We run small-parts production cells in our own plants, and our own fitters repair them. People now load the machines by hand, and the work is repetitive. We need a small six-axis robot arm that stands beside a machine, reaches through its loading door and handles parts with a gripper.

We need 300 arms a year. They work two shifts, indoors and dry. The arm bolts to our benches and takes our standard grippers. Its drive amplifiers stand in our own separate cabinet. No cable of the arm may hang outside it. We fit the gripper's own hose and cable, and need places to fasten them.

Downtime costs us more than spares. A fitter must be able to change any motor without dismantling a main joint bearing. The arm must still know its position after a long shutdown.

| Need | Target or limit |
|---|---|
| Payload | 6 kg, centre of gravity up to 100 mm ahead of the tool face and 50 mm off its axis |
| Reach, base axis to wrist centre | 910 mm |
| Axis speeds, base to tool | 180, 150, 180, 225, 225, 360 °/s |
| Turn about the base | at least ±150° |
| Repeatability | ±0.1 mm |
| Width of forearm and wrist | at most 175 mm |
| Fixed base, without the mating plug | within 250 × 350 mm |
| Mass | at most 45 kg |
| Bench | four M10 bolts on a 160 mm square |
| Tool face | ISO 9409-1-31.5-4-M5 |
| Supply | 220 V, 2.2 kW |
| Protection | IP40 |
| Position kept without power | at least 6 months |
| Cost of the arm, without cabinet | US$9,000 |

## Design

**What the load asks of each axis**

1. **Link lengths.** J2 lies 50 mm ahead of the base axis. The upper arm is 420 mm long. The wrist centre lies 440 mm along the forearm, which is offset 45 mm from J3. Stretched out, that gives 50 + 420 + √(440² + 45²) = 912 mm.

2. **Torques.** I estimate 11.5 kg for the upper arm with its drives, 3.7 for the elbow, 4.3 for the forearm and 2 for the wrist. The worst holding torques are:
   - J2: (11.5 × 0.20 + 3.7 × 0.43 + 4.3 × 0.67 + 2 × 0.90 + 6 × 1.07) × 9.81 = 147 N m.
   - J3, worked the same way: 59 N m.
   - J4 and J5: 6 × 9.81 × 0.206 = 12 N m, and about 13 with the wrist's own weight.
   - J6: 6 × 9.81 × 0.05 = 3 N m.
   - J1 has no weight to lift, only inertia to turn, which I estimate at 13 kg m² with the arm stretched.

**Gears, motors and speeds**

3. **Strain wave gears on every axis.** A planetary gear with 3 arcminutes of backlash at J1 would let the wrist move 912 × 3/3438 = 0.8 mm, well outside ±0.1 mm.

4. **Ratios come from the speeds.** The servos are rated at 3,000 rpm and may reach 5,000.

| Axis | Motor | Reduction | Motor speed | Torque, rated / needed |
|---|---|---|---|---|
| J1 | 750 W | 100 | 3,000 rpm | 167 N m / inertia |
| J2 | 750 W | 120 | 3,000 rpm | 200 / 147 N m |
| J3 | 400 W | 100 | 3,000 rpm | 89 / 59 N m |
| J4 | 100 W | 80 × 1.5 | 4,500 rpm | 18 / 13 N m |
| J5 | 100 W | 80 | 3,000 rpm | 18 / 13 N m |
| J6 | 100 W | 50 | 3,000 rpm | 7 / 3 N m |

   Leaving out the rotor's own inertia, J1 gives 167/13 = 13 rad/s² and reaches full speed in about 0.25 s. J4 has a 1.5:1 belt because its motor also turns the seals of a hollow shaft. Every motor has a brake. On J2 it holds 3.2 × 120 = 384 N m.

5. **Housed units only where cables pass through the reducer.** J1 and J4 use hollow reducers with their own crossed roller bearings. At J2, J3, J5 and J6 I use bare component sets. The J2 set is 110 mm across, while a housed unit of that size is 142.

**Keeping the arm narrow**

6. **Belts at J3 and J5.** A motor in line with J5 would end 30.5 + 26.5 + 95 = 152 mm from the centre plane. With the other side that makes about 231 mm, against a limit of 175. So the motor lies across the forearm, 141 mm behind the joint, and a belt runs in one cheek. The forearm is 157.6 mm wide over its covers. At J3 an in-line motor would reach 197.5 mm to one side, so it sits 182.5 mm back in the upper arm.

7. **J2 is direct.** Its motor lies on the joint axis, where its weight adds no holding torque and no belt is needed.

8. **The upper arm runs between two shoulder cheeks.** A one-sided shoulder would have to fit its bearings into one 32 mm cheek. Even at 30 mm apart, J1's peak of 433 N m would load each with 14 kN. Across both cheeks the bearings stand 124.5 mm apart and see 3.5 kN. The far cheek is bolted on, so that the arm can go in.

**Links at 300 a year**

9. **Sand-cast A356, aged to T6 and milled at the seats.** An upper arm milled from solid would start as about 540 × 134 × 160 mm, or 31 kg of aluminium. Pressure dies would have to be paid off over only 300 sets a year. Sand patterns suit the cost aim. The links mostly carry 1.5° of draft, 1.5 mm of machining stock and main walls of 4.5 to 6 mm.

10. **Covers from the same foundry.** They are 4 mm shells on 1 mm NBR gaskets, squeezed to 0.8 mm. Each screw sits in an open notch, so a fitter can reach it straight on.

11. **Steel where small screw circles carry the most torque.** The J2 and J3 hubs, the gear sleeves, the stubs and the tool flange are turned from C45. The J3 and J5 input shafts are 7075, in one piece with their pulleys. The other pulleys are 6061. Flat brackets are laser-cut steel.

**Cables that cross five joints**

12. **Up the middle of the base.** An in-line J1 motor would block the reducer's bore, so the motor stands 75 mm behind it, where the barrel opens into the connector box. Ten 4 mm leads and an earth rise through an acetal tube with a 27 mm bore.

13. **A rolling loop at J2.** The leads lie between two sintered PA12 walls round the motor. Their bend rolls half as far as the arm turns, so they are neither stretched nor twisted there. They pass J3 and J5 through hollow stubs, and J4 through its reducer.

14. **Two looms.** The leads of J4 to J6 part at a block in the upper arm, so the elbow comes off with its own loom. Two lugs on the elbow and three M4 holes on the forearm take the gripper's lines.

15. **Position memory.** A 2.6 Ah cell feeds all six encoders with 0.3 mA: 2,600/0.3 = 8,700 h, about a year. A new cell can go on before the old one comes off.

**Stops**

16. J1 to J3 have polyurethane buffers, sized for a drive that stalls at peak torque. At J1 that is 433/0.126 = 3.4 kN on a 16 mm pin, 8 mm above its seat: 3,437 × 8/402 = 68 MPa. J3's 10 mm pin sees at most 204/0.05 = 4.1 kN at 6 mm, or 249 MPa. As an unhardened ISO 2338 pin it may be as soft as 125 HV, about 400 MPa in tension, so it isn't shown to stay straight; a hardened ISO 8734 pin must replace it. J4 to J6 rely on controller limits. These sums leave out the moving arm: at J1 it carries ½ × 13 × 3.14² = 64 J at full speed, but a 5 mm sleeve wall takes at most 3,437 × 0.005 = 17 J at that force. Before release, the stops of J1 to J3 must be sized to catch the loaded arm at full speed, together with the rotors that spin behind its gears. The model doesn't have this yet: its stops are sized only for a stalled drive, and miss the moving arm.

**Making**

- Links and covers: sand cast and milled; the covers are also tumbled. All are painted.
- Hubs, sleeves, stubs and flange: turned; their journals and the sleeve seats ground.
- Input shafts and pulleys: turned, with milled teeth.
- Gear caps, J2 adapter and cable tubes: turned.
- J2 cable drum and guide: laser sintered.
- Tool end and J4 motor bracket: milled from 6061.
- Plates, clamps and gaskets: laser cut; the clamps are then formed.
- Bought: six servos, six reducers, eleven bearings, four HTD belts, plugs, connector, screws.

**Assembly and service**

- Press dowels into the shoulder on the bench, so that no pressing force passes through the J1 bearing.
- Fit the J1 reducer, pulleys, belt and motor to the base, then the shoulder.
- Set the upper arm against the near cheek, push in the J2 hub, and bolt on the far cheek.
- Slide the J2 motor in through the far cheek. It comes out the same way, with the arm propped.
- Build the wrist into the forearm, fit the elbow to the arm, then join the forearm to the elbow.
- Thread, tie and clamp the looms. Set belt tension at the slotted motor mounts.
- Zero J1 to J5 with a 4 mm gauge pin and J6 with a two-pin gauge, plug the pin holes of J2 and J4, then close the covers.

**Check against the brief**

| Target | Verdict |
|---|---|
| Payload | Met on holding torque at every axis, using estimated link masses; bearing life to be tested; gear life and motor heat over two shifts have yet to be worked out |
| Reach | Met, 912 mm |
| Speeds | Met by the ratios |
| Base turn | Met, ±170°; thicker J1 buffers must stay within the 20° to spare |
| Repeatability | To be tested |
| Forearm width | Met, 157.6 mm |
| Fixed base | Met, 216 × 305 mm |
| Mass | Estimated at 40 kg; to be weighed |
| Bench and tool face | Met: four 11 mm holes on a 160 mm square; four M5 threads on a 31.5 mm circle, with a 40 mm pilot |
| Supply | Motor ratings add up to 2,200 W, so all six at full rating would draw more with losses. The controller must still be set to cap their total so that the draw stays within 2.2 kW, which may slow starts on several axes at once; the draw with losses is to be measured |
| IP40 | To be tested. Four 4 mm gauge-pin holes lead into covered rooms. J3's and J5's always lie behind the next link, but two can be reached: J2's from the open space between the cheeks into the far cheek, and J4's into the elbow at roll angles where the forearm uncovers it. Left open, they would pass the 1 mm test wire with 4 − 1 = 3 mm to spare. A rubber plug closes each: its stem is 4.04 mm across, 0.04 more than the hole, so no gap is left. Its head lies on the covered side, where a fitter can pull it, and its stem ends at least 1 mm under the open face, since the next link passes 1 to 2 mm away |
| Position memory | Met on nominal capacity, about 12 months |
| No arm cable outside | Met |
| Motor change | Met by layout for J1 to J5, but the J1 motor comes out from below, so the arm must leave the bench; for J2 the eight leads that enter the arm through the motor's bore must first be drawn back; J6 stays open: the tool head comes off, which leaves its bearing on the flange but unclamps the split outer ring, so the retainer needs screws of its own into the tool end |
| Cost | Not costed; sand casting, catalogue drives and laser-cut plates serve it. Prices of all pieces and the assembly must be added up against US$9,000 before release |

**Trade-offs I accept**

- The loom runs through the loops of the J1 and J4 belts, so it must be drawn back to change either belt.
- J2 can lean forward to 135° only on a pedestal. On a flat bench the controller stops it at 130°.
- The controller must also keep the wrist off the base, the arm off the connector's hood, and a rolled forearm off the upper arm.

design.py (build123d, millimetres) builds the pieces and their assembly, and ends with product, the parts list, where each made piece names the folder of its shop programs. Its other words: bodies: what moves as one, the first standing still; joins: how the copies of a body hold; joints: a tree, each at 0 in the pose drawn; couples: gears, screws, belts and cables; cables: drawn only; order: each copy with the way it comes from, and how far; show: about six seconds of the product at work; stands: false if it is held, hung or bolted down; mounted: what a wall, door or bench holds; yearly: how many are made in a year; spec: the ratings, loads, sizes and flows of such a product; drives: what moves each axis; tools: tool points with their payload; unit: two parts of one bought reducer or screw; tolerances: datums, sizes and fits that matter, by piece. Part 1 of 5:

FILE: design.py
"""Six-axis robot arm, 6 kg at 910 mm: cast aluminium links, AC servos, strain wave reducers.

Each link is drawn in its side view: X along it, Y across, Z toward the near (belt) side. The links part at Z = 0.
A side view is a list of rounds (x, y, radius), anticlockwise, joined by tangents; a negative radius is a hollow.
A casting is its form less its cores, with machining stock; make_<piece> then cuts it as the mill does.
"""
import functools
import math
from types import SimpleNamespace as Sizes

from build123d import *


def on_circle(angles, diameter, at=(0, 0)):
    return [(at[0] + diameter / 2 * math.cos(math.radians(a)), at[1] + diameter / 2 * math.sin(math.radians(a))) for a in angles]


def circle_of(count, diameter, start=0.0, at=(0, 0)):
    return on_circle([start + 360 * k / count for k in range(count)], diameter, at)


def corners(x, y, at=(0, 0)):
    return [(at[0] + i * x, at[1] + j * y) for i, j in ((1, -1), (1, 1), (-1, 1), (-1, -1))]


def oblong(x0, x1, y0, y1, r):
    """The rounds of a rectangle; r: one radius, or one for each corner from the lower right."""
    a, b, c, d = r if isinstance(r, tuple) else (r,) * 4
    return ((x1 - a, y0 + a, a), (x1 - b, y1 - b, b), (x0 + c, y1 - c, c), (x0 + d, y0 + d, d))


def square(side, r, at=(0, 0)):
    return oblong(at[0] - side / 2, at[0] + side / 2, at[1] - side / 2, at[1] + side / 2, r)


# Axes; angles count from the upright arm with a level forearm, facing the front of the base
J2_AHEAD, J2_HEIGHT, ARM, J4_RISE, FOREARM, FLANGE_FACE = 50, 350, 420, 45, 440, 100
POSE = {"J1": 90, "J2": -49, "J3": 49, "J4": 0, "J5": 79, "J6": 0}
RANGES = {"J1": (-170, 170), "J2": (-110, 135), "J3": (-200, 60), "J4": (-180, 180), "J5": (-120, 120), "J6": (-360, 360)}
RATIOS = {"J1": 100, "J2": 120, "J3": 100, "J4": 80, "J5": 80, "J6": 50}
J2_AT, J3_AT, J5_AT, ELBOW_AT = (J2_AHEAD, J2_HEIGHT), (ARM, 0), (FOREARM, 0), (0, -J4_RISE)

# Castings, covers and fits
DRAFT, POCKET_DRAFT, STOCK, WALL, COVER_WALL, BLEND, PRINT = 1.5, 2, 1.5, 5, 4, 3, 20
GASKET, GASKET_GAP, LEAD_IN, PLAY, SHIM = 1, 0.8, 0.5, 0.02, 0.5
SEAT_GRIP, SMALL_GRIP = 0.02, 0.012  # of a bearing's pressed ring, on a seat over 30 across and under; its other ring slides on, in retaining compound or under a retainer
KEY_PLAY, DOWEL_PLAY, PILOT_PLAY, LOOSE = 0.05, 0.03, 0.04, 0.2
MILLED_PLAY = 0.06  # on round fits that an end mill finishes, which scatter by 0.045 each way
RIM_INSET, NOTCH, NOTCH_FLOOR, NOTCH_RUN = {3: 4.5, 4: 5}, {3: 6, 4: 8}, 4, 12

# Metric threads: pitch, tap drill, clearance hole, blind depth; ISO 4762 and ISO 7380 heads
PITCH = {2.5: 0.45, 3: 0.5, 4: 0.7, 5: 0.8, 6: 1, 8: 1.25, 10: 1.5}
TAP_DRILL = {2.5: 2.05, 3: 2.5, 4: 3.3, 5: 4.2, 6: 5, 8: 6.8}
CLEAR = {2.5: 2.9, 3: 3.4, 4: 4.5, 5: 5.5, 6: 6.6, 8: 9, 10: 11}
THREAD = {2.5: 6, 3: 7, 4: 8.5, 5: 10, 6: 13, 8: 14}
HEAD = {2.5: (4.5, 2), 3: (5.5, 2.5), 4: (7, 3), 5: (8.5, 4), 6: (10, 5), 8: (13, 6), 10: (16, 8)}
BUTTON = {3: (5.7, 1.65, 2), 4: (7.6, 2.2, 2.5), 5: (9.5, 2.75, 3), 6: (10.5, 3.3, 4)}
DRILL_POINT, REAMING, DOWEL, DOWELS = 118, 0.2, 5, {3: 8, 4: 10, 5: 12}  # ISO 2338 dowels: length by diameter
DOWEL_SLOT = 1  # radial travel of a flexspline's dowel in its hub: the pilot centres, and the dowels only take torque
SUNK = {3: (6, 3.5), 4: (7.5, 4.5)}  # counterbores
ZERO_PIN, ZERO_DEEP = 4, 8  # each joint is zeroed by a gauge pin, pushed through a reamed hole of one link into one of the next
GAUGE_PLUG = Sizes(head=(6, 2), long=9)  # closes the pin holes of J2 and J4, and ends short of the next link
KEYS = {8: (3, 5.4), 14: (5, 9.3), 19: (6, 12.3)}  # DIN 6885 keyway by shaft: width, reach from the axis

# Short-frame AC servos with brake and encoder: standard pilots, screw circles and keyed shafts, ordered with shafts cut to length.
# Each has one socket for phases and brake and another for its encoder
LARGE_PLUG, SMALL_PLUG, ENCODER_PLUG, PLUG_IN, PLUG_OUT = (14, 10), (10, 8), (8, 6), 4, 5
SERVO_80 = Sizes(side=80, corner=12, flange=9, long=122, pilot=70, holes=circle_of(4, 90, 45), screw=5, shaft=19, end=6, cap=46, cap_long=26, plug=LARGE_PLUG)
SERVO_60 = Sizes(side=60, corner=9, flange=7, long=118, pilot=50, holes=circle_of(4, 70, 45), screw=4, shaft=14, end=5, cap=46, cap_long=24, plug=SMALL_PLUG)
SERVO_40 = Sizes(side=40, corner=7, flange=5, long=95, pilot=30, holes=circle_of(4, 46, 45), screw=3, shaft=8, end=3, cap=30, cap_long=20, plug=SMALL_PLUG)
SERVO_PILOT_HIGH, COLLAR, SOCKETS_UP, J2_SOCKETS = 2.5, 4, 12, (20.5, 29.5)
LEAD, LEAD_PITCH, EARTH_LEAD, TIE = 4, 4.2, 2.5, Sizes(wide=3.6, thick=1, head=4.5)

# HTD timing belts and pulleys; 1:1 but for J4, whose motor has the seals of a hollow shaft to turn as well
HTD_5M = Sizes(pitch=5, line=0.57, groove=3.2, deep=2.2, tip=0.5, flank=6, back=1.7)
HTD_3M = Sizes(pitch=3, line=0.38, groove=1.9, deep=1.25, tip=0.3, flank=10, back=1.2)
J1_BELT = Sizes(form=HTD_5M, teeth=40, motor_teeth=40, centres=75, wide=15, high=19, lip=2)
J3_BELT = Sizes(form=HTD_5M, teeth=32, motor_teeth=32, centres=182.5, wide=9, high=11, lip=1)
J4_BELT = Sizes(form=HTD_3M, teeth=36, motor_teeth=24, centres=70.3, wide=6, high=9, lip=1)
J5_BELT = Sizes(form=HTD_3M, teeth=36, motor_teeth=36, centres=141, wide=6, high=8, lip=1)
WASHERS = {3: (12, 1), 5: (18, 1.5), 6: (22, 2)}
J1_PULLEY_RECESS, J3_PULLEY_RECESS, J5_PULLEY_RECESS, PULLEY_HUB, PULLEY_RIM = (24, 6), (20, -4.5), (14, -3), 8, 2.5
PULLEY_HUB_WALL = 5  # round the bore, deep enough for the keyway
SLOT, SHORT = 3, 0.3  # a shaft ends SHORT inside its pulley, so that the washer clamps

# J1 and J4: hollow strain wave units with their own crossed roller bearings: diameters, stations along the axis and screw rings
J1 = Sizes(case=142, pilot=115, ring=118, output=96, shaft=45, bore=36, end=152, under=157, seat=170, top=193, step=202, face=209, pulley=136,
           case_holes=circle_of(12, 131, 15), case_screw=6, output_holes=circle_of(8, 70, 22.5), output_screw=8, dowel=(35, 0),
           pulley_holes=circle_of(4, 40.5, 45), pulley_screw=3, tube_holes=circle_of(3, 46, 90), tube=(32, 27, 54, 122))
J4 = Sizes(case=62, output=80, nose=58, shaft=28, bore=19, end=70, face=90, heads=97, split=106, seat=112, top=126.5, pulley=63,
           case_holes=circle_of(8, 52), case_screw=4, output_holes=circle_of(8, 71, 22.5), output_screw=4,
           pulley_holes=circle_of(4, 24, 45), pulley_screw=2.5, tube_holes=circle_of(3, 36, 90), tube=(18, 16, 44, 57))
TUBE_FLANGE = 3


def gear_set(size, case, cup, thick, spigot, room, boss, case_ring, boss_ring, pins, grams):
    """A long-cup strain wave component set; its size is its pitch diameter in tenths of an inch. cup: from the flexspline's boss to the circular spline;
    room: the bore that the cup needs; boss: diameter, bore, and thickness with its clamp ring; each ring: count, circle and screw; pins: dowel and circle."""
    return Sizes(size=size, pitch=2.54 * size, case=case, cup=cup, thick=thick, spigot=spigot, room=room, boss=boss, grams=grams,
                 case_holes=circle_of(*case_ring[:2], 180 / case_ring[0]), case_screw=case_ring[2], boss_holes=circle_of(*boss_ring[:2], 180 / boss_ring[0]), boss_screw=boss_ring[2],
                 pin=pins[0], pin_holes=circle_of(2, pins[1]) if pins[0] else [])


def ball_bearing(kind, bore, outer, wide, grams):
    return Sizes(kind=kind, bore=bore, outer=outer, wide=wide, grams=grams, split=bore + (outer - bore) / 3, seat=outer - (SEAT_GRIP if outer > 30 else SMALL_GRIP))


# J2, J3, J5 and J6 are built round catalogue component sets of the CSG-2A class, since housed units of their torque are wider than the links
SET_14 = gear_set(14, 50, 17.5, 6, (38, 2), 38, (23, 11, 4.5), (8, 44, 3), (6, 17, 4), (0, 0), (42, 14, 40))
SET_17 = gear_set(17, 60, 20, 6.5, (48, 2.5), 45.5, (27.2, 10, 5), (12, 54, 3), (6, 19, 5), (3, 21.5), (65, 26, 65))
SET_25 = gear_set(25, 85, 24, 10, (67, 3), 66, (40, 20, 6), (16, 75, 4), (8, 30, 6), (4, 34), (175, 60, 190))
SET_32 = gear_set(32, 110, 28, 14, (90, 3), 86, (52, 26, 6.2), (16, 100, 5), (8, 40, 8), (5, 45), (420, 105, 390))
CUP_WALL, DIAPHRAGM, GEAR_GAP = 0.6, 1.8, 0.2

# J2: motor and circular spline sit in the arm's root, the flexspline in a steel cup on the near cheek. The arm runs in two ball bearings, which a shim preloads
J2 = Sizes(gear=SET_32, motor=21.5, web=29.5, web_bore=84, spline=41, bearing_at=61, face=83, top=91, boss=122, adapter=103, spigot=6, adapter_holes=circle_of(4, 93), adapter_screw=5,
           hub=109, hub_holes=circle_of(16, 100), hub_screw=5, dowel=on_circle([11.25], 100)[0], generator=(36, 24, 45), bearing=ball_bearing("ball bearing 6818", 90, 115, 13, 280),
           far_bearing=ball_bearing("thin ball bearing K11008", 110, 126, 8, 130), far_at=53, shoulder=114, bore=104)
O_RING, SPIGOT_O_RING, O_GROOVE = (73, 2), (80, 2), (2.65, 1.55)

# J3 and J5: a steel sleeve in the near cheek centres the circular spline and the near bearing, and a cap carries the input shaft, whose tail bearing is also the pilot of the flexspline.
# A hollow stub on the far cheek carries the second bearing, and its shim preloads the pair
J3 = Sizes(gear=SET_25, face=45.5, seat=65, sleeve=68, generator=(22, 17), pin=(3, 20), belt=J3_BELT, bearing=ball_bearing("ball bearing 6809", 45, 58, 7, 40),
           cap_bearing=ball_bearing("ball bearing 6901", 12, 24, 6, 10), tail=ball_bearing("ball bearing 699", 9, 20, 6, 8),
           stub=Sizes(seat=60, thick=4, flange=72, pilot=50, bore=36, holes=circle_of(6, 62, 30), screw=4), far=48)
J5 = Sizes(gear=SET_17, face=30.5, seat=46.5, sleeve=48, generator=(14, 15), pin=(2, 14), belt=J5_BELT, bearing=ball_bearing("ball bearing 6707", 35, 44, 5, 15),
           cap_bearing=ball_bearing("ball bearing 688", 8, 16, 5, 4), tail=ball_bearing("ball bearing MR105", 5, 10, 4, 1),
           stub=Sizes(seat=42, thick=3, flange=52, pilot=38, bore=28, holes=circle_of(6, 45), screw=3), far=32)
LIP, CAP_RIM, CAP_SKIRT, ABUT, SMALL_ABUT = 1, 3, (1.5, 2), 4, 2  # a bearing's shoulder is ABUT smaller than its seat, or larger than its journal
for j in (J3, J5):
    j.bearing_at, j.spline = j.face - LIP / 2 - j.bearing.wide, j.face + j.gear.cup
    j.top = j.spline + j.gear.thick
    j.pulley = j.top + j.cap_bearing.wide + 1.5 * LIP
J3_HUB = Sizes(flange=70, seat=30, thick=7, holes=circle_of(12, 58, 15), screw=4, dowels=circle_of(2, 58))
SPRING_PIN = Sizes(grip=0.04, bore=0.6)  # the cross pins of the input shafts are coiled spring pins, ISO 8750: oversize, and bore by diameter
BUSH = Sizes(wall=1.5, lip=2, thick=1, barb=0.8, tip=2.5, slit=(2, 12))

# J6: the circular spline is also the pilot of the tool end, whose crossed roller bearing carries the flange
J6 = Sizes(gear=SET_14, motor=49, spline=56, thread=6.8, front=60, face=79.5, washer=(29, 1), generator=(14, 14, 24.5), bearing=ball_bearing("crossed roller bearing RB2508", 25, 41, 8, 48))

# Base (Z up, its front toward -Y)
FOOT, FOOT_HIGH, FOOT_PITCH, FOOT_SEAT, FOOT_PAD, FOOT_EDGE = 190, 17.5, 160, 14.5, (60, 13), 98
BARREL_R, FLARE_FROM, FLARE_TO, RIM_R, BASE_TOP, BASE_WALL, DECK_UNDER = 93, 135, 194, 108, 204, 6, 158
FLOOR_WASHER, FLOOR_BOLT = (10.5, 20, 2), 30
SEAT_CUTTER, SEAT_CUTS = 100, ((-104, -104), (104, -104), (119, 82), (-119, 82))  # the bolt seats lie under the flare, so a disc cutter reaches them from the side
BOX_HALF, BOX_BACK, BOX_TOP, BOX_WINDOW, BOX_WALL = 68, 160, 160, (50, 25, 139), 8
J1_MOTOR_AT, J1_MOTOR_FACE, SHELF, SHELF_TOP, SHELF_IN, SHELF_SEAT = (0, J1_BELT.centres), 127, 133, 145, 41, 20
J1_PLATE, J1_PLATE_HOLES = oblong(-55, 55, 34, 117, (14, 10, 10, 14)), corners(48, 16, (0, 80))
FLOOR_LEDGE, FLOOR_SHEET = 4, 1.5
FLOOR_PLATE = ((0, 0, 90), (75, 71, -10), (57, 149, 8), (-57, 149, 8), (-75, 71, -10))
FLOOR_SCREWS = [*on_circle((10, 170, 235, 305), 166), (54, 146), (-54, 146)]
PANEL, PANEL_SHEET = oblong(-63, 63, 12, 152, 5), 4
PANEL_SCREWS = [(x, z) for x in (-57, 57) for z in (20, 82, 144)]
SOCKET_AT, SOCKET, SOCKET_CUTOUT, SOCKET_PITCH, SOCKET_INSERT = (26, 82), (43, 113, 29), (35, 82), (16, 51.5), 15  # size 16B heavy-duty connector
TIE_BAR = Sizes(behind=34, wide=6, sheet=2, foot=-38, end=24)
SOCKET_HOLES = corners(*SOCKET_PITCH, SOCKET_AT)
HOLDER_AT, HOLDER, HOLDER_EAR, CELL, CELL_AXIS, LUG_SHEET = (-5, 82), (17, 56, 13), 2.5, (14.3, 50.3), 8.5, 1  # AA cell
HOLDER_HOLES = [(HOLDER_AT[0], HOLDER_AT[1] + y) for y in (-32, 32)]
BOARD_AT, BOARD, BOARD_HOLES, STANDOFF, EARTH_AT = (-32, 90), (32, 72, 1.6), corners(12, 32), (4.2, 8), (-32, 38)
BOARD_HOLE, CELL_HEADER, SPARE_HEADER, CELL_POLES = 3.2, (6, 20), (-6, 20), 2.5  # two-way JST XH headers, either of which takes a cell
OUT_HEADER, OUT_POLES = (0, -20), 4  # the outer pins of a three-way JST PH header, so that the plugs of cell and encoders can't be swapped
J1_STOP = Sizes(at=(0, 126), seat=178, pin=(16, 45), sleeve=(26, 16), boss=32, flat=RIM_R + 1)  # the boss is milled flat from the rim outward, where the dog passes over it
J1_ZERO = on_circle([65], 200)[0]  # the pin goes in at J1 = 0

# Shoulder
TABLE_UNDER, TABLE_EDGE, HUB_R, HUB_FOOT, HUB_TOP = 206, 213, 56, 233, 235
CHEEK_IN, CHEEK_SEAT, CHEEK_R, CHEEK_HALF, SHOULDER_COVER_HIGH, SKIRT_TOP = 52, 84, 68, 66, 22, 300
CHEEK = ((*J2_AT, CHEEK_R), (26, 255, 92), (4 - CHEEK_HALF, 174, 4), (CHEEK_HALF - 4, 174, 4), (126, 242, -60))
CHEEK_RIM = (*CHEEK[:2], (4 - CHEEK_HALF, TABLE_UNDER + 4, 4), (CHEEK_HALF - 4, TABLE_UNDER + 4, 4), CHEEK[4])
SHOULDER_CROWN = ((49, 352, 52), (26, 262, 76), (-44, 178, 4), (32, 178, 4), (122, 230, -86))
SHOULDER_SCREWS, SHOULDER_THREAD = ((8, 396), (86, 401), (111, 334), (73, 273), (62, 217), (-62, 217), (-41, 316)), 6.3
DOG, DOG_HALF = ((126, 183, 3), (126, 195.5, 3), (108, 212, 3), (102, 207, 3), (107.5, 199, -3), (113.5, 183, 3)), 7.5
NOSE, NOSE_PLAN = ((120.5, 203.2, 1.5), (83, 235.5, 4), (62, 229, 4), (62, 206, 4)), ((125, 0, 7), (95, 20, 8), (58, 24, 4), (58, -24, 4), (95, -20, 8))
CHEEK_FLOOR, J2_RECESS, J2_RECESS_FLOOR, J2_ZERO = 62, 125, 75, (-19, 318)  # the pin goes in at J2 = -90
HUB_POCKET, HUB_FLOOR, HUB_SEAT, HUB_BORE, CABLE_WAY = 87, 219, (85, 6), 56, (44, 223)
HUB_COVER, HUB_SHEET, HUB_SCREWS = ((0, 0, 51.3), (22, 47.3, 4), (-22, 47.3, 4)), 2, circle_of(4, 95, 45)
SUPPORT_SCREWS, SUPPORT_DOWELS = [(29, 225), (-29, 225), (44, 220), (-44, 220)], [(58, 213), (-58, 213)]
J2_BUFFER, J2_BUFFER_SEATS, BUFFER_PROUD = Sizes(d=30, high=12, screw=8, stud=8), ((-71.8, 220.5, -27.5), (94.5, 228, 42.5)), 5  # x, height and lean, square to the arm
CLAMP = Sizes(inside=43, high=LEAD - 0.4, long=66, wide=10, sheet=1, radius=0.6, holes=((-29, 0), (29, 0)), pad=70)
SUPPORT_CLAMP, SUPPORT_RING, SUPPORT_EARTH = (0, 256), 66, (-43, 284)
SUPPORT_SEAT, GUIDE_HOLES = 60.5, on_circle((228, 250, 272), 138)
# The leads cross J2 as a loop that rolls between two walls round the motor: radii of the walls, and stations along the axis
DRUM = Sizes(inner=42.9, outer=50.6, wall=1.2, lip=(108, 1.5), end=96, closed=(105, 380), way_out=(40, 105, 27.5), plugs=(20, 80, 14), ribs=(60, 75), tie=90,
             barbs=(0, 120, 240), barb=0.8, tongue=(8, 15))
GUIDE = Sizes(start=64, end=97, wall=1.6, foot=2, foot_span=(222, 278, 148), window=(224, 272))
LOOP = Sizes(layers=(48.5, 45), first=4, middle=48.5, start=270, shortest=2)
MOTOR_TIE = Sizes(at=67, leads={"J4": 26, "J6": 22})  # behind the motor's face, and the reach of the outer leads from its axis

# Upper arm: rows are x, front, back, half width, front and back corner radius
ROOT_R, ROOT_HALF, FORK_IN, ARM_SEAT, ARM_COVER_HIGH = 63, 50, 50, 80, 24
ARM_ROWS = ((0, -57, 57, 47, 14, 10), (35, -54, 58, 47, 16, 10), (70, -45, 59, 47, 18, 10), (105, -41, 61, 47, 19, 10), (140, -39, 64, 48, 19, 11),
            (175, -39, 68, 55, 19, 13), (210, -44, 71, 65, 18, 15), (245, -47, 71, 72, 16, 15), (280, -47, 69, 75, 15, 15), (315, -48, 65, 75, 15, 15),
            (350, -49, 61, 75, 15, 15), (385, -47, 53, 75, 15, 15), (420, -42, 42, 75, 15, 15))
J3_MOTOR_Y = 12
J3_MOTOR_AT = (ARM - math.sqrt(J3_BELT.centres ** 2 - J3_MOTOR_Y ** 2), J3_MOTOR_Y)
ARM_PAD, PAD_DRAFT = ((*J3_AT, 57), (*J3_MOTOR_AT, 55), (290, -645, -600)), 3
ARM_CROWN = ((*J3_AT, 38), (*J3_MOTOR_AT, 39), (305, -328, -300))
ARM_SCREWS = ((420, -50), (470, -2), (426, 50), (350, 54), (281, 59), (189, 19), (234, -37), (330, -42))
CROTCH = ((500, -70, 10), (500, 85, 10), (272, 85, 10), (*J3_MOTOR_AT, -48), (180, -70, 10))
ARM_PIP = Sizes(at=(283, 6), d=9, high=0.8)
ARM_FLOOR, ROOT_ROOM, ROOT_WALL, ARM_ZERO = 56, 107, 41, (J2_AHEAD - J2_ZERO[0], J2_HEIGHT - J2_ZERO[1])
HAUNCH, HAUNCH_DRAFT = 5, 30  # thickens the foot of each rim, so that the melt feeds the screw bosses along it as they freeze
BOSS_CORED = 92  # leaves the J2 boss as thick as the web under it, so that its riser feeds the whole root; the seats are milled out of it
ARM_RIBS = ((118, -50, -26), (160, 53, 75))  # behind the places that meet the J2 buffers: x, and from y to y
J3_WINDOW, ARM_CABLE_WINDOW = square(66, 12, J3_MOTOR_AT), oblong(195, 269, -21, 45, (12, 12, 20, 20))
J3_PLATE_HOLES, J3_PLATE_SHEET, PAD = corners(15, 38.5), 4, 12
J3_PLATE_EAR, J3_PLATE_WAIST = 5.3, (0, 45, -6)  # the waist passes a cover screw's boss
J3_PLATE_HALF = ((25, 25, 7), *((J3_PLATE_HOLES[1][0] + end, J3_PLATE_HOLES[1][1], J3_PLATE_EAR) for end in (SLOT / 2, -SLOT / 2)))
J3_PLATE = [(way * x, way * y, r) for way in (1, -1) for x, y, r in (*J3_PLATE_HALF, J3_PLATE_WAIST, *((-x, y, r) for x, y, r in reversed(J3_PLATE_HALF)))]
ARM_CLAMPS, J3_ZERO = ((279, 8), (348, 6)), (-30, -30)  # the pin goes in at J3 = 0
JUNCTION = Sizes(at=(311, 7), pad=60, long=10, wide=37, high=22, foot=3, pitch=11.5, rows=(7, 17))
ARM_PADS, PAD_THREAD = [*((at, CLAMP.pad) for at in ARM_CLAMPS), (JUNCTION.at, JUNCTION.pad)], 6

# Elbow housing and forearm, both about the J4 axis, with X = 0 above J3
TUBE_HALF, TUBE_HIGH, TUBE_ROUND = 48, 52, 12
ELBOW_BACK, ELBOW_FRONT, BELLY_FRONT, BELLY_UNDER, BELLY_ROUND, CAP_SPLIT = -52, 92, 86, -104, 22, -25
LUGS, LUG_HALF, LUG_TOP, LUG_WIDE, LUG_HOLES = (-38, 80), 9, 66, 24, (-15, 15)
J3_STOP = Sizes(at=(82, -23.7), seat=49, pin=(10, 32), sleeve=(16, 12), boss=19)
CAP = Sizes(foot=oblong(-TUBE_HIGH, -CAP_SPLIT - 0.3, -TUBE_HALF, TUBE_HALF, (3, 3, 12, 12)), crown=oblong(-8, 19.5, -31, 31, (3, 3, 10, 10)), high=37,
            screws=((-43, 43), (-43, -43), (17, 46), (17, -46)))
BELLY_COVER = Sizes(foot=oblong(-CAP_SPLIT + 0.3, -BELLY_UNDER, -TUBE_HALF, TUBE_HALF, (12, 12, 3, 3)), crown=oblong(30, 94, -38, 38, (10, 10, 3, 3)), high=33,
                    screws=((95, 43), (95, -43), (33, 46), (33, -46)))
J4_WALL, J4_WALL_BORE, J4_ZERO = 80, 42, (37, -33)  # the pin goes in at J4 = 0
J3_BOSS, J3_WALL, J3_FAR_WALL, ELBOW_ZERO = 82, 22.5, 38, (-J3_ZERO[1], J3_ZERO[0] - J4_RISE)
J4_MOTOR_AT, J4_MOTOR_FACE, J4_LEG_AT, J4_LEG, J4_LEG_HOLES, J4_BRACKET_THICK = (-J4_BELT.centres, 0), 54, (-42, 0), (22, 16), ((-36, 0), (-45, 0)), 5
J4_BRACKET, J4_LEG_SEAT = ((-86.5, -16, 5), (-54, -16, 5), (-39, 0, 8.5), (-54, 16, 5), (-86.5, 16, 5)), (4, 20)
FORE_BACK, FORE_SEAT, FORE_COVER_HIGH, NOSE_R, WRIST_GAP, WRIST_ROOT = 93, 50, 25.5, 43, 34, 368
FORE_ROWS = ((86, -52, 52, 48, 12, 12), (126, -52, 52, 48, 12, 12), (166, -52, 52, 48, 12, 12), (206, -52.5, 52, 48, 12, 12), (246, -56, 52, 48, 12, 12),
             (286, -57.5, 52, 48, 12, 12), (326, -55, 50, 48, 12, 12), (366, -51, 47, 48, 12, 12), (406, -39, 37, 48, 12, 12))
FORE_PAD = ((*J5_AT, NOSE_R), (258, -100.5, 150), (198, 39, 4), (198, -41, 4), (278, 145.5, 200))
FORE_CROWN = ((*J5_AT, 27), (275, -115, 150), (226, 26, 4), (226, -28, 4), (288, 162, 200))
FORE_SCREWS = ((209, 40), (295, 46), (366, 42), (443, 37), (478, 0), (443, -37), (366, -44), (295, -49), (209, -42))
SWOOSH, SWOOSH_HIGH, SWOOSH_FADE = ((170, -70, 5), (400, -70, 5), (226, -140, 180), (170, 32, 5)), 2.5, (315, 360)
DISC, DISC_HIGH, PORT_AT, PORT, PORT_DEEP, PORT_LIP = 44, 1.2, (387, 1), (25, 16), 1.5, 3
FORE_PLUGS, FORE_PLUG_SEAT = ((205, 51), (292, 50.5), (329, 48)), 10
FORE_WALL, FORE_FLOOR, J4_FLANGE_BORE, J4_FLANGE_END = 4.5, 39, 62, 122
J5_MOTOR_AT, J5_BOSS = (FOREARM - J5_BELT.centres, 0), oblong(-35, 60, -60, 60, 5)  # the boss runs across the near cheek, from rim to rim
J5_WINDOW, FORE_CABLE_WINDOW, FORE_PLUG_WINDOW = square(46, 8, J5_MOTOR_AT), oblong(208, 238, -20, 20, 8), oblong(260, 322, -29, 29, 10)
FORE_CLAMP, FORE_CLAMP_PAD, J5_ZERO = (249, 0), 41, (-17, 26)  # the pin goes in at J5 = 0
J5_PLATE, J5_PLATE_HOLES, J5_PLATE_SHEET = oblong(-24, 24, -34, 34, 6), corners(14, 29), 3

# Wrist, about the wrist centre
WRIST_BACK, WRIST_PAD, WRIST_PLUGS = -28, 50, Sizes(x=54, r=31.5, turns=(45, 135), screw=3, long=4)
WRIST_ROWS = ((-33, -33, 38, 31, 10, 10), (-14, -33, 38, 31, 10, 10), (5, -33, 38, 31, 10, 11), (24, -33, 36, 31, 13, 15), (43, -32, 33, 31.3, 24, 25), (63, -32, 32, 31.5, 30, 30))
WRIST_CAP = Sizes(foot=oblong(-38, 33, -31, 31, 10), crown=oblong(-32, 27, -25, 25, 8), high=23, screws=((-33, 26), (-33, -26), (28, 26), (28, -26)))
WRIST_ROOM, WRIST_SHIFT, WRIST_NECK, J6_MOTOR_SEAT, J5_GROOVE = 47, -2, 43, square(42, 7.2), 51  # the room lies toward the far side, where the leads pass
TOOL_END = Sizes(ribs=63, barrel=58, rib=3.5, flute=4.5, step=66, holes=circle_of(8, 56, 22.5), screw=3, thread=11.5, front=J6.face + J6.washer[1] + J6.bearing.wide)
NIP = 0.2  # the split outer ring of the J6 bearing stands so far proud of the tool end, and the screws spring the retainer down over it
TOOL_END.face, TOOL_END.floor = TOOL_END.front - NIP, TOOL_END.front - J6.bearing.wide
RETAINER = Sizes(sheet=2, bore=35, zero=(25, 0))  # at J6 = 0 a gauge with two pins enters its pin hole and that of the flange
# Tool flange to ISO 9409-1-31.5-4-M5, with 6 mm of its pilot ahead of the screw heads
FLANGE = Sizes(pilot=40, recess=20, deep=6, holes=circle_of(4, 31.5, 45), screw=5, thread=8, pin=(31.5 / 2, 0), back=91, spigot=3, journal=J6.bearing.bore + SMALL_GRIP)

# Motor shafts, from the mounting face: servo, collar, end and end screw
J1_MOTOR_PULLEY = J1.pulley - J1_BELT.lip
J1_INPUT_RECESS, J4_INPUT_RECESS = ((j.shaft, j.end - j.pulley - belt.high) for j, belt in ((J1, J1_BELT), (J4, J4_BELT)))
SHAFTS = {"J1": (SERVO_80, J1_MOTOR_PULLEY - J1_MOTOR_FACE, J1_MOTOR_PULLEY + J1_BELT.high - J1_PULLEY_RECESS[1] - SHORT - J1_MOTOR_FACE, SERVO_80.end),
          "J4": (SERVO_40, J4.pulley - J4_MOTOR_FACE, J4.pulley + J4_BELT.high - SHORT - J4_MOTOR_FACE, SERVO_40.end),
          **{joint: (servo, j.face - j.generator[2] - j.motor, j.face - j.generator[1] - SHORT - j.motor, servo.end) for joint, j, servo in (("J2", J2, SERVO_80), ("J6", J6, SERVO_40))},
          **{joint: (servo, j.pulley + j.belt.lip - PULLEY_HUB - j.seat, j.pulley + j.belt.lip + j.belt.high + recess[1] - SHORT - j.seat, servo.end)
             for joint, j, servo, recess in (("J3", J3, SERVO_60, J3_PULLEY_RECESS), ("J5", J5, SERVO_40, J5_PULLEY_RECESS))}}


# ---------------------------------------------------------------- outlines, bodies and cutters

UPRIGHT = Rot(-90, 0, 0)  # a shape about Z, stood along a link's Y: its X and Y become the link's X and -Z
AHEAD = Plane.YZ.location  # a shape about Z, laid along a link's X: its X and Y become the link's Y and Z
ASTERN = Plane((0, 0, 0), x_dir=(0, -1, 0), z_dir=(-1, 0, 0)).location  # the same, facing back: -Y and Z
BEHIND = Plane((0, 0, 0), x_dir=(-1, 0, 0), z_dir=(0, 1, 0)).location  # facing the back of the base: -X and Z
OVER = Rot(180, 0, 0)
SIDES = (1, -1)  # near and far


def arcs(rounds, inset=0.0, least=2.0):
    """Each round of an outline, set in by inset, as x, y, radius and the angles at which the outline enters and leaves it."""
    normals = [math.atan2(b[1] - a[1], b[0] - a[0]) - math.acos((a[2] - b[2]) / math.dist(a[:2], b[:2])) for a, b in zip(rounds, (*rounds[1:], rounds[0]))]
    out = []
    for (x, y, r), a, b in zip(rounds, (normals[-1], *normals), normals):
        sweep = (b - a) % math.tau if r > 0 else -((a - b) % math.tau)
        kept = math.copysign(max(math.copysign(1, r) * (r - inset), min(abs(r), least)), r)
        shift = (kept - r + inset) / math.cos(sweep / 2) if abs(kept - r + inset) > 1e-9 else 0
        out.append((x - shift * math.cos(a + sweep / 2), y - shift * math.sin(a + sweep / 2), kept, a, a + sweep))
    return out


def outline(rounds, inset=0.0, z=0.0):
    spots = [[Vector(x + r * math.cos(t), y + r * math.sin(t), z) for t in (a, (a + b) / 2, b)] for x, y, r, a, b in arcs(rounds, inset)]
    return Wire([edge for arc, after in zip(spots, (*spots[1:], spots[0])) for edge in (Edge.make_three_point_arc(*arc), Edge.make_line(arc[2], after[0]))])


def profile(rounds, inset=0.0):
    return Face(outline(rounds, inset))


def drafted(length, draft=DRAFT):
    return abs(length) * math.tan(math.radians(draft))


def prism(rounds, z0, z1, inset=0.0, draft=DRAFT):
    """An outline at z0, drawn to z1 and narrowing by the draft."""
    if z1 < z0:
        return OVER * prism([(x, -y, r) for x, y, r in reversed(rounds)], -z0, -z1, inset, draft)
    face, way = profile(rounds, inset), (0, 0, z1 - z0)
    return Pos(0, 0, z0) * (Solid.extrude_taper(face, way, draft) if draft else Solid.extrude(face, way))


def both_ways(rounds, half, inset=0.0, draft=DRAFT, edge=0):
    """An outline at the parting, drafted to both sides, with its outer edges rounded by edge."""
    near, far = (prism(rounds, 0, side * half, inset, draft) for side in SIDES)
    if edge:
        near, far = near.fillet(edge, near.edges().group_by(Axis.Z)[-1]), far.fillet(edge, far.edges().group_by(Axis.Z)[0])
    return near.fuse(far)


def faced_between(x0, x1, half):
    """All that lies between two end faces of a link, with their stock and draft."""
    return both_ways(oblong(x0, x1, -300, 300, 5), 2 * half, -STOCK - drafted(half))


def boss(d, z0, z1, draft=DRAFT):
    """A round boss on the Z axis, d across at its end z1."""
    return Solid.make_cone(d / 2 + drafted(z1 - z0, draft), d / 2, abs(z1 - z0), Plane((0, 0, z0), z_dir=(0, 0, z1 - z0)))


def rod(d, z0, z1):
    return Solid.make_cylinder(d / 2, abs(z1 - z0), Plane((0, 0, min(z0, z1))))


def block(x0, x1, y0, y1, z0, z1):
    return Solid.make_box(abs(x1 - x0), abs(y1 - y0), abs(z1 - z0), Plane((min(x0, x1), min(y0, y1), min(z0, z1))))


def slab(z0, z1):
    return block(-600, 600, -600, 600, z0, z1)


def half_section(points):
    """A half section of (radius, z), to revolve about Z."""
    return Face(Wire.make_polygon([(r, 0, z) for r, z in points]))


def spun(points):
    return Solid.revolve(half_section(points), 360, Axis.Z)


def dome(foot, crown, z0, z1, wall=0.0):
    """A cover's bulge from its foot at z0 to its flat crown at z1; with wall, the room under it."""
    turns = [math.radians(12 + 14 * k) for k in range(6)]
    sections = []
    for turn in turns:
        run, rise = ((f(turn) - f(turns[0])) / (f(turns[-1]) - f(turns[0])) for f in (math.cos, math.sin))
        rounds = [tuple(a + (b - a) * run for a, b in zip(p, q)) for p, q in zip(foot, crown)]
        sections.append(outline(rounds, wall, z0 + rise * (z1 - z0 - wall)))
    return Solid.make_loft(sections)


def section(x, y0, y1, half, r0, r1, wall=0.0):
    """A link's section across X: a rounded box whose top and bottom fall away from the parting by the draft."""
    y0, y1, half, lean, edges = y0 + wall, y1 - wall, half - wall, math.radians(DRAFT), []
    for side in (1, -1):
        top, low = ([Vector(x, y - way * ((half - r) * math.tan(lean) + r / math.cos(lean) - r * math.cos(t)), side * (half - r + r * math.sin(t)))
                     for t in (lean, math.pi / 4, math.pi / 2)] for y, r, way in ((y1, r1 - wall, 1), (y0, r0 - wall, -1)))
        edges += [Edge.make_line((x, y1, 0), top[0]), Edge.make_three_point_arc(*top), Edge.make_line(top[2], low[2]),
                  Edge.make_three_point_arc(*low[::-1]), Edge.make_line(low[0], (x, y0, 0))]
    return Wire(edges)


def beam(rows, wall=0.0):
    return Solid.make_loft([section(*row, wall) for row in rows])


def along_rim(rounds, size, near):
    """Cover screws along a rim, next to the places given: x, y and the way out in degrees."""
    edge, line = outline(rounds), outline(rounds, RIM_INSET[size])
    spots = [line.closest_points(Vertex(x, y, 0))[0] for x, y in near]
    ways = [edge.closest_points(Vertex(p.X, p.Y, 0))[0] - p for p in spots]
    return [(round(p.X, 1), round(p.Y, 1), round(math.degrees(math.atan2(w.Y, w.X)))) for p, w in zip(spots, ways)]


def at_each(places, solid, frame=Location()):
    return [frame * Pos(x, y) * solid for x, y, *_ in places]


def shifted(places, by):
    return [(x + by[0], y + by[1]) for x, y in places]


def drill_tip(d):
    return d / 2 / math.tan(math.radians(DRILL_POINT / 2))


def drilled_depth(size, deep):
    return deep + 2 * PITCH[size]


def tapped(size, z, way=-1, deep=None):
    """A blind tapped hole that enters at z: the thread, the drilled run-out and the drill's point."""
    deep, core = deep or THREAD[size], TAP_DRILL[size] / 2
    end = drilled_depth(size, deep)
    return spun([(r, z + way * d) for r, d in ((0, -0.5), (size / 2, -0.5), (size / 2, deep), (core, deep), (core, end), (0, end + drill_tip(2 * core)))])


def dowel_depth(d):
    return DOWELS[d] / 2 + 0.2


def pre_drill(d):
    """The stock drill before a reamer."""
    return round(d - REAMING, 1) if d <= 13 else d - 0.5


def reamed(d, z, way=-1, deep=None):
    """A blind reamed hole that enters at z."""
    deep = deep or dowel_depth(round(d))
    core, end = pre_drill(d) / 2, deep + 0.6
    return spun([(r, z + way * h) for r, h in ((0, -0.5), (d / 2, -0.5), (d / 2, deep), (core, deep), (core, end), (0, end + drill_tip(2 * core)))])


def stop_hole(stop):
    """The spot face of a stop's sleeve, and the hole that its pin is pressed into."""
    return Pos(*stop.at) * (rod(stop.boss + 3, stop.seat, stop.seat + 3) + reamed(stop.pin[0], stop.seat, deep=stop.pin[1] - stop.sleeve[1]))


def seat(d, mouth, floor):
    """A bored seat with its lead-in."""
    way = math.copysign(1, floor - mouth)
    return spun([(0, mouth - way * LEAD_IN), (d / 2 + 2 * LEAD_IN, mouth - way * LEAD_IN), (d / 2, mouth + way * LEAD_IN), (d / 2, floor), (0, floor)])


def slot(length, wide, z0, z1):
    """A slot along X, length between its centres."""
    return prism(((length / 2, 0, wide / 2), (-length / 2, 0, wide / 2)), z0, z1, draft=0)


def sector(a0, a1, z0, z1):
    """A wedge about Z, of less than 180 degrees."""
    return Solid.extrude(Face(Wire.make_polygon([(0, 0, z0), *((x, y, z0) for x, y in on_circle((a0, (a0 + a1) / 2, a1), 400))])), (0, 0, z1 - z0))


def blended(room, where):
    """A core with those edges rounded whose middle passes the test, so that the casting has no sharp inside corner there."""
    with BuildPart() as core:
        add(room)
        fillet([edge for edge in core.edges() if where(edge @ 0.5)], BLEND - 1)
    return core.part


def at_level(value, *levels):
    return any(abs(value - level) < 0.01 for level in levels)


def rim_pocket(rim, screws, size, seat_z, floor, wall=WALL, islands=()):
    """The cast pocket under a cover, round a boss for each rim screw and round the islands (x, y, diameter), with blended corners."""
    side, top = math.copysign(1, seat_z), abs(seat_z) + 2 * STOCK
    turn = Location() if side < 0 else OVER
    with BuildSketch() as plan:
        add(turn * profile(rim, wall))
        for x, y, d in [*((x, y, 2 * size + 3) for x, y, _ in screws), *islands]:
            with Locations((x, -side * y)):
                Circle(d / 2, mode=Mode.SUBTRACT)
    blended = Face(plan.faces().sort_by(SortBy.AREA)[-1].outer_wire().offset_2d(-BLEND - 1).offset_2d(BLEND + 1))
    facing_up = Face.make_rect(2000, 2000).intersect(blended).face()
    pocket = Solid.extrude_taper(facing_up, (0, 0, top - abs(floor)), POCKET_DRAFT)
    return turn * Pos(0, 0, -top) * pocket.fillet(BLEND - 1, pocket.edges().group_by(Axis.Z)[-1])


def clamp_pad(at, turn=0, face=CLAMP.pad):
    """The bar in a far cheek that a cable clamp is screwed to."""
    bar = oblong(-CLAMP.long / 2 - 2, CLAMP.long / 2 + 2, -CLAMP.wide / 2 - 1, CLAMP.wide / 2 + 1, 4)
    return Pos(*at) * Rot(0, 0, turn) * prism(bar, 3 * WALL - face, -face - STOCK)


def clamp_holes(at, turn=0, span=math.dist(*CLAMP.holes)):
    return on_circle((turn, turn + 180), span, at)


SHOULDER_RIM = tuple((x, y, r - drafted(CHEEK_SEAT - CHEEK_IN)) for x, y, r in CHEEK_RIM)
SHOULDER_HOLES, ARM_HOLES, FORE_HOLES = along_rim(SHOULDER_RIM, 4, SHOULDER_SCREWS), along_rim(ARM_PAD, 4, ARM_SCREWS), along_rim(FORE_PAD, 3, FORE_SCREWS)
CAP_HOLES, BELLY_HOLES, WRIST_HOLES = along_rim(CAP.foot, 4, CAP.screws), along_rim(BELLY_COVER.foot, 4, BELLY_COVER.screws), along_rim(WRIST_CAP.foot, 3, WRIST_CAP.screws)


# ---------------------------------------------------------------- base

def flared(wall=0.0):
    """The barrel with its flare, run out at both ends; with wall, the room in it."""
    z0, z1 = -2 * PRINT, BASE_TOP + 2 * PRINT
    with BuildPart() as barrel:
        with BuildSketch(Plane.YZ):
            with BuildLine():
                Polyline((BARREL_R - wall, FLARE_FROM), (BARREL_R - wall, z0), (0, z0), (0, z1), (RIM_R - wall, z1), (RIM_R - wall, FLARE_TO))
                TangentArc((BARREL_R - wall, FLARE_FROM), (RIM_R - wall, FLARE_TO), tangent=(0, 1))
            make_face()
        revolve(axis=Axis.Z)
    return barrel.part


def base_form():
    """The base parts on X = 0, through its axis and the connector box."""
    lean, under = 1.1, -STOCK - drafted(FOOT / 2, 1.1)
    with BuildPart() as form:
        add(AHEAD * both_ways(oblong(-FOOT / 2 - 1, FOOT / 2 + 1, -PRINT, FOOT_HIGH, 2), FOOT / 2, draft=lean))
        add(prism(oblong(-FOOT / 2 - 1, FOOT / 2 + 1, -FOOT / 2 - 2, FOOT / 2 + 2, 9), -PRINT, PRINT, draft=0), mode=Mode.INTERSECT)
        add(AHEAD * both_ways(oblong(-FOOT_EDGE - 2, -BARREL_R, -PRINT, FOOT_PAD[1], 2), FOOT_PAD[0] / 2))
        add(flared())
        add(AHEAD * both_ways(oblong(0, BOX_BACK + STOCK + drafted(BOX_HALF), -2 * PRINT, BOX_TOP + 1, 7), BOX_HALF, edge=5))
        add(AHEAD * both_ways(oblong(BARREL_R, J1_STOP.at[1] + J1_STOP.boss / 2, BOX_TOP - 4, J1_STOP.seat + STOCK + drafted(J1_STOP.boss / 2), 3), J1_STOP.boss / 2))
        add(AHEAD * both_ways(oblong(-200, 200, under, BASE_TOP + STOCK + drafted(RIM_R, lean), 5), 150, draft=lean), mode=Mode.INTERSECT)
    return form.part


def base_core():
    """The room in the barrel and the box, with prints at the bottom, the top and the back."""
    deck = Rot(0, 0, 90) * (rod(2 * RIM_R, DECK_UNDER, J1.seat + STOCK) - rod(J1.pilot - 4, 0, BASE_TOP))
    with BuildPart() as core:
        add(blended(flared(BASE_WALL) - deck, lambda p: at_level(p.Z, DECK_UNDER, J1.seat + STOCK) and math.hypot(p.X, p.Y) > J1.case / 2))
        add(Rot(0, 0, 90) * rod(2 * RIM_R + 2, BASE_TOP + STOCK + 0.5, BASE_TOP + 2 * PRINT))
        add(AHEAD * both_ways(oblong(0, BOX_BACK - BOX_WALL + 1, -2 * PRINT, BOX_TOP - BASE_WALL + 1, 7), BOX_HALF - BASE_WALL, edge=4))
        add(AHEAD * both_ways(oblong(BOX_BACK - PRINT, BOX_BACK + PRINT, *BOX_WINDOW[1:], 3), BOX_WINDOW[0]))
        add(AHEAD * both_ways(oblong(-200, 200, -PRINT, BASE_TOP + PRINT, 5), 150), mode=Mode.INTERSECT)
        add([block(side * SHELF_IN, side * BOX_HALF, J1_PLATE_HOLES[0][1] - 10, J1_PLATE_HOLES[1][1] + 10, SHELF - STOCK, SHELF_TOP) for side in SIDES], mode=Mode.SUBTRACT)
        add(at_each(FLOOR_SCREWS, rod(20, -STOCK, FOOT_HIGH)), mode=Mode.SUBTRACT)
        add([Pos(*J1_STOP.at) * boss(J1_STOP.boss - 8, BOX_TOP, SHELF_TOP - 5, 10), Pos(*J1_ZERO) * rod(PAD, FLARE_TO - 4, BASE_TOP + STOCK + 0.5)], mode=Mode.SUBTRACT)
    return core.part


def make_base():
    with BuildPart() as base:
        add(base_form())
        add(base_core(), mode=Mode.SUBTRACT)
        # underside: floor face, ledge of the floor plate, seats of the motor plate, bolt seats
        add([slab(-PRINT, 0), prism(FLOOR_PLATE, -1, FLOOR_LEDGE, draft=0)], mode=Mode.SUBTRACT)
        add(at_each(FLOOR_SCREWS, tapped(4, FLOOR_LEDGE, 1)), mode=Mode.SUBTRACT)
        add([Pos(x, (J1_PLATE_HOLES[0][1] + J1_PLATE_HOLES[1][1]) / 2) * Rot(0, 0, 90) * slot(60, SHELF_SEAT, SHELF - 3, SHELF) for x, _ in J1_PLATE_HOLES[::2]], mode=Mode.SUBTRACT)
        add(at_each(J1_PLATE_HOLES, rod(5, SHELF - 1, SHELF_TOP + 1)), mode=Mode.SUBTRACT)
        add([Pos(x, y + math.copysign(SEAT_CUTTER / 2, y)) * Rot(0, 0, 90) * slot(SEAT_CUTTER, SEAT_CUTTER, FOOT_SEAT, FOOT_SEAT + 6) for x, y in SEAT_CUTS], mode=Mode.SUBTRACT)
        add(at_each(corners(FOOT_PITCH / 2, FOOT_PITCH / 2), rod(CLEAR[10], -1, FOOT_HIGH)), mode=Mode.SUBTRACT)
        add(block(-FOOT / 2, FOOT / 2, -FOOT, -FOOT_EDGE, -1, FOOT_HIGH), mode=Mode.SUBTRACT)
        # top: rim, reducer seat, stop and zero pin
        add([slab(BASE_TOP, BASE_TOP + PRINT), rod(J1.case + 4, J1.seat, J1.seat + 3), seat(J1.pilot + MILLED_PLAY, J1.seat, DECK_UNDER - 1)], mode=Mode.SUBTRACT)
        add(at_each(J1.case_holes, rod(J1.case_screw, DECK_UNDER - 1, J1.seat + 1)), mode=Mode.SUBTRACT)
        add(block(-J1_STOP.boss, J1_STOP.boss, J1_STOP.flat, BOX_BACK, J1_STOP.seat, J1_STOP.seat + 3), mode=Mode.SUBTRACT)
        add([stop_hole(J1_STOP), Pos(*J1_ZERO) * reamed(ZERO_PIN, BASE_TOP)], mode=Mode.SUBTRACT)
        # back: face of the connector plate
        add(BEHIND * slab(BOX_BACK, BOX_BACK + PRINT), mode=Mode.SUBTRACT)
        add(at_each(PANEL_SCREWS, rod(4, BOX_BACK - BOX_WALL - 2, BOX_BACK + 1), BEHIND), mode=Mode.SUBTRACT)
    return base.part


# ---------------------------------------------------------------- shoulder and its bolted far cheek

def table(under):
    """The turntable with its hub."""
    return UPRIGHT * spun([(0, under), (RIM_R, under), (RIM_R, TABLE_EDGE), (HUB_R, HUB_FOOT), (HUB_R, HUB_TOP), (0, HUB_TOP)])


def stop_nose():
    """The wedge at the front of the table: its slope carries the front buffer of J2, and its dog meets the J1 stop."""
    return [both_ways(DOG, DOG_HALF), both_ways(NOSE, 2 * PRINT) & UPRIGHT * prism(NOSE_PLAN, FLARE_TO, 2 * HUB_TOP, draft=0)]


BUFFER_SEATS = [Pos(x, y) * Rot(0, 0, -lean) * UPRIGHT for x, y, lean in J2_BUFFER_SEATS]
TABLE_ZERO = (-J1_ZERO[1], J1_ZERO[0])


def shoulder_form():
    lean, top = 1.1, CHEEK_SEAT + STOCK
    with BuildPart() as form:
        add(table(TABLE_UNDER - 6))
        add(prism(CHEEK, CHEEK_IN, top))
        add(both_ways(oblong(-150, 150, TABLE_UNDER - STOCK - drafted(top, lean), 450, 5), top, draft=lean), mode=Mode.INTERSECT)
        add(slab(-200, -CHEEK_IN - STOCK), mode=Mode.SUBTRACT)
        add(stop_nose())
        add(rim_pocket(SHOULDER_RIM, SHOULDER_HOLES, 4, CHEEK_SEAT, CHEEK_FLOOR, islands=[(*J2_AT, J2_RECESS + 2 * WALL + 3)]), mode=Mode.SUBTRACT)
        add(Pos(*J2_AT) * boss(J2.bearing.bore - 5, top + 1, J2_RECESS_FLOOR - 2 * WALL), mode=Mode.SUBTRACT)
    return form.part


def shoulder_print():
    return both_ways(oblong(-120, 142, TABLE_EDGE - 5, J2_HEIGHT + CHEEK_R + 12, (5, 60, 110, 5)), CHEEK_IN + STOCK) - slab(CHEEK_IN, 100)


def shoulder_core():
    """Forms the inner face of the cheek, the recess round the J2 bearing, the top of the table and the cable pocket."""
    relief = BUFFER_SEATS[0] * block(-50, 0, -CHEEK_IN + 1, CHEEK_IN - 1, J2_BUFFER.high - BUFFER_PROUD, J2_BUFFER.high + WALL)  # keeps the table's edge off the arm
    with BuildPart() as core:
        add(shoulder_print())
        add([table(TABLE_UNDER) - relief, *stop_nose()], mode=Mode.SUBTRACT)
        add(Pos(*J2_AT) * blended(boss(J2_RECESS - 2 * STOCK - 1, CHEEK_IN - 1, J2_RECESS_FLOOR - LIP - STOCK), lambda p: p.Z > CHEEK_FLOOR + WALL))
        add([UPRIGHT * blended(rod(HUB_POCKET, HUB_FLOOR + STOCK, HUB_TOP + 1), lambda p: at_level(p.Z, HUB_FLOOR + STOCK)), block(-CABLE_WAY[0] / 2, CABLE_WAY[0] / 2, CABLE_WAY[1], HUB_TOP + 1, -CHEEK_IN - STOCK, 0)])
        add([place * boss(J2_BUFFER.d + 3, J2_BUFFER.high, 0, 5) for place in BUFFER_SEATS])
    return core.part

def make_shoulder():
    land = J2_RECESS_FLOOR - LIP
    with BuildPart() as shoulder:
        add(shoulder_form())
        add(shoulder_core(), mode=Mode.SUBTRACT)
        # underside: clear of the base, pilot, screw ring and dowel of the J1 output, zero pin
        add(UPRIGHT * (rod(2 * RIM_R + 3, TABLE_UNDER - 6, TABLE_UNDER) + seat(J1.output, TABLE_UNDER, J1.face) + rod(HUB_BORE, TABLE_UNDER, HUB_FLOOR + 1)), mode=Mode.SUBTRACT)
        add(UPRIGHT * rod(HUB_SEAT[0], HUB_FLOOR, HUB_FLOOR + HUB_SEAT[1]), mode=Mode.SUBTRACT)
        add(at_each(J1.output_holes, rod(CLEAR[J1.output_screw], TABLE_UNDER, HUB_FLOOR + 1), UPRIGHT), mode=Mode.SUBTRACT)
        add(at_each([J1.dowel], rod(DOWEL, TABLE_UNDER, HUB_FLOOR + 1), UPRIGHT) + at_each([TABLE_ZERO], rod(ZERO_PIN, TABLE_UNDER - 1, HUB_FOOT), UPRIGHT), mode=Mode.SUBTRACT)
        # inner side: joint face of the support cheek, recess with a land for the J2 bearing's inner ring
        add([slab(-200, -CHEEK_IN), Pos(*J2_AT) * (seat(J2_RECESS, CHEEK_IN, J2_RECESS_FLOOR) - rod(J2.bearing.bore + 2 * ABUT, land, CHEEK_SEAT))], mode=Mode.SUBTRACT)
        add(at_each(SUPPORT_SCREWS, tapped(6, -CHEEK_IN, 1)) + at_each(SUPPORT_DOWELS, reamed(DOWEL, -CHEEK_IN, 1)), mode=Mode.SUBTRACT)
        # outer side: cover seat, pilot, screw ring and dowel of the J2 hub
        add([slab(CHEEK_SEAT, 200), Pos(*J2_AT) * seat(J2.bearing.bore, CHEEK_SEAT, land - 1)], mode=Mode.SUBTRACT)
        add(at_each(J2.hub_holes, rod(J2.hub_screw, land - 1, CHEEK_SEAT + 1), Pos(*J2_AT)) + at_each([J2.dowel], rod(DOWEL, land - 1, CHEEK_SEAT + 1), Pos(*J2_AT)), mode=Mode.SUBTRACT)
        add(at_each(SHOULDER_HOLES, tapped(4, CHEEK_SEAT, deep=SHOULDER_THREAD)), mode=Mode.SUBTRACT)
        # top: access cover and buffers
        add(at_each(HUB_SCREWS, tapped(3, HUB_TOP), UPRIGHT), mode=Mode.SUBTRACT)
        add([place * tapped(J2_BUFFER.screw, 0, deep=J2_BUFFER.stud + 2) for place in BUFFER_SEATS], mode=Mode.SUBTRACT)
    return shoulder.part


def support_form():
    """The far cheek parts on its joint face, and needs no core."""
    face, top = STOCK - CHEEK_IN, -CHEEK_SEAT - STOCK
    with BuildPart() as form:
        add(table(TABLE_UNDER - 6))
        add(prism(CHEEK, face, top, -drafted(STOCK)))
        add(prism(oblong(-150, 150, TABLE_UNDER, 450, 5), face, top), mode=Mode.INTERSECT)
        pocket = rim_pocket(SHOULDER_RIM, SHOULDER_HOLES, 4, -CHEEK_SEAT, -CHEEK_FLOOR)
        add(pocket.cut(clamp_pad(SUPPORT_CLAMP), Pos(*SUPPORT_EARTH) * boss(PAD - 2, -CHEEK_IN, -CLAMP.pad - STOCK, 5),
                       Pos(*J2_AT) * boss(J2.far_bearing.outer + 2 * WALL, -CHEEK_IN, -SUPPORT_RING + 1, 20),
                       *at_each(GUIDE_HOLES, boss(PAD - 3, -CHEEK_IN, -SUPPORT_RING - STOCK, 5), Pos(*J2_AT))), mode=Mode.SUBTRACT)
        add(Pos(*J2_AT) * boss(J2.far_bearing.bore + 1, -SUPPORT_RING - 1, face + 1), mode=Mode.SUBTRACT)
        add(prism(oblong(-CABLE_WAY[0] / 2, CABLE_WAY[0] / 2, CABLE_WAY[1], HUB_TOP, 4), -CHEEK_FLOOR - 1, face + 1), mode=Mode.SUBTRACT)
    return form.part
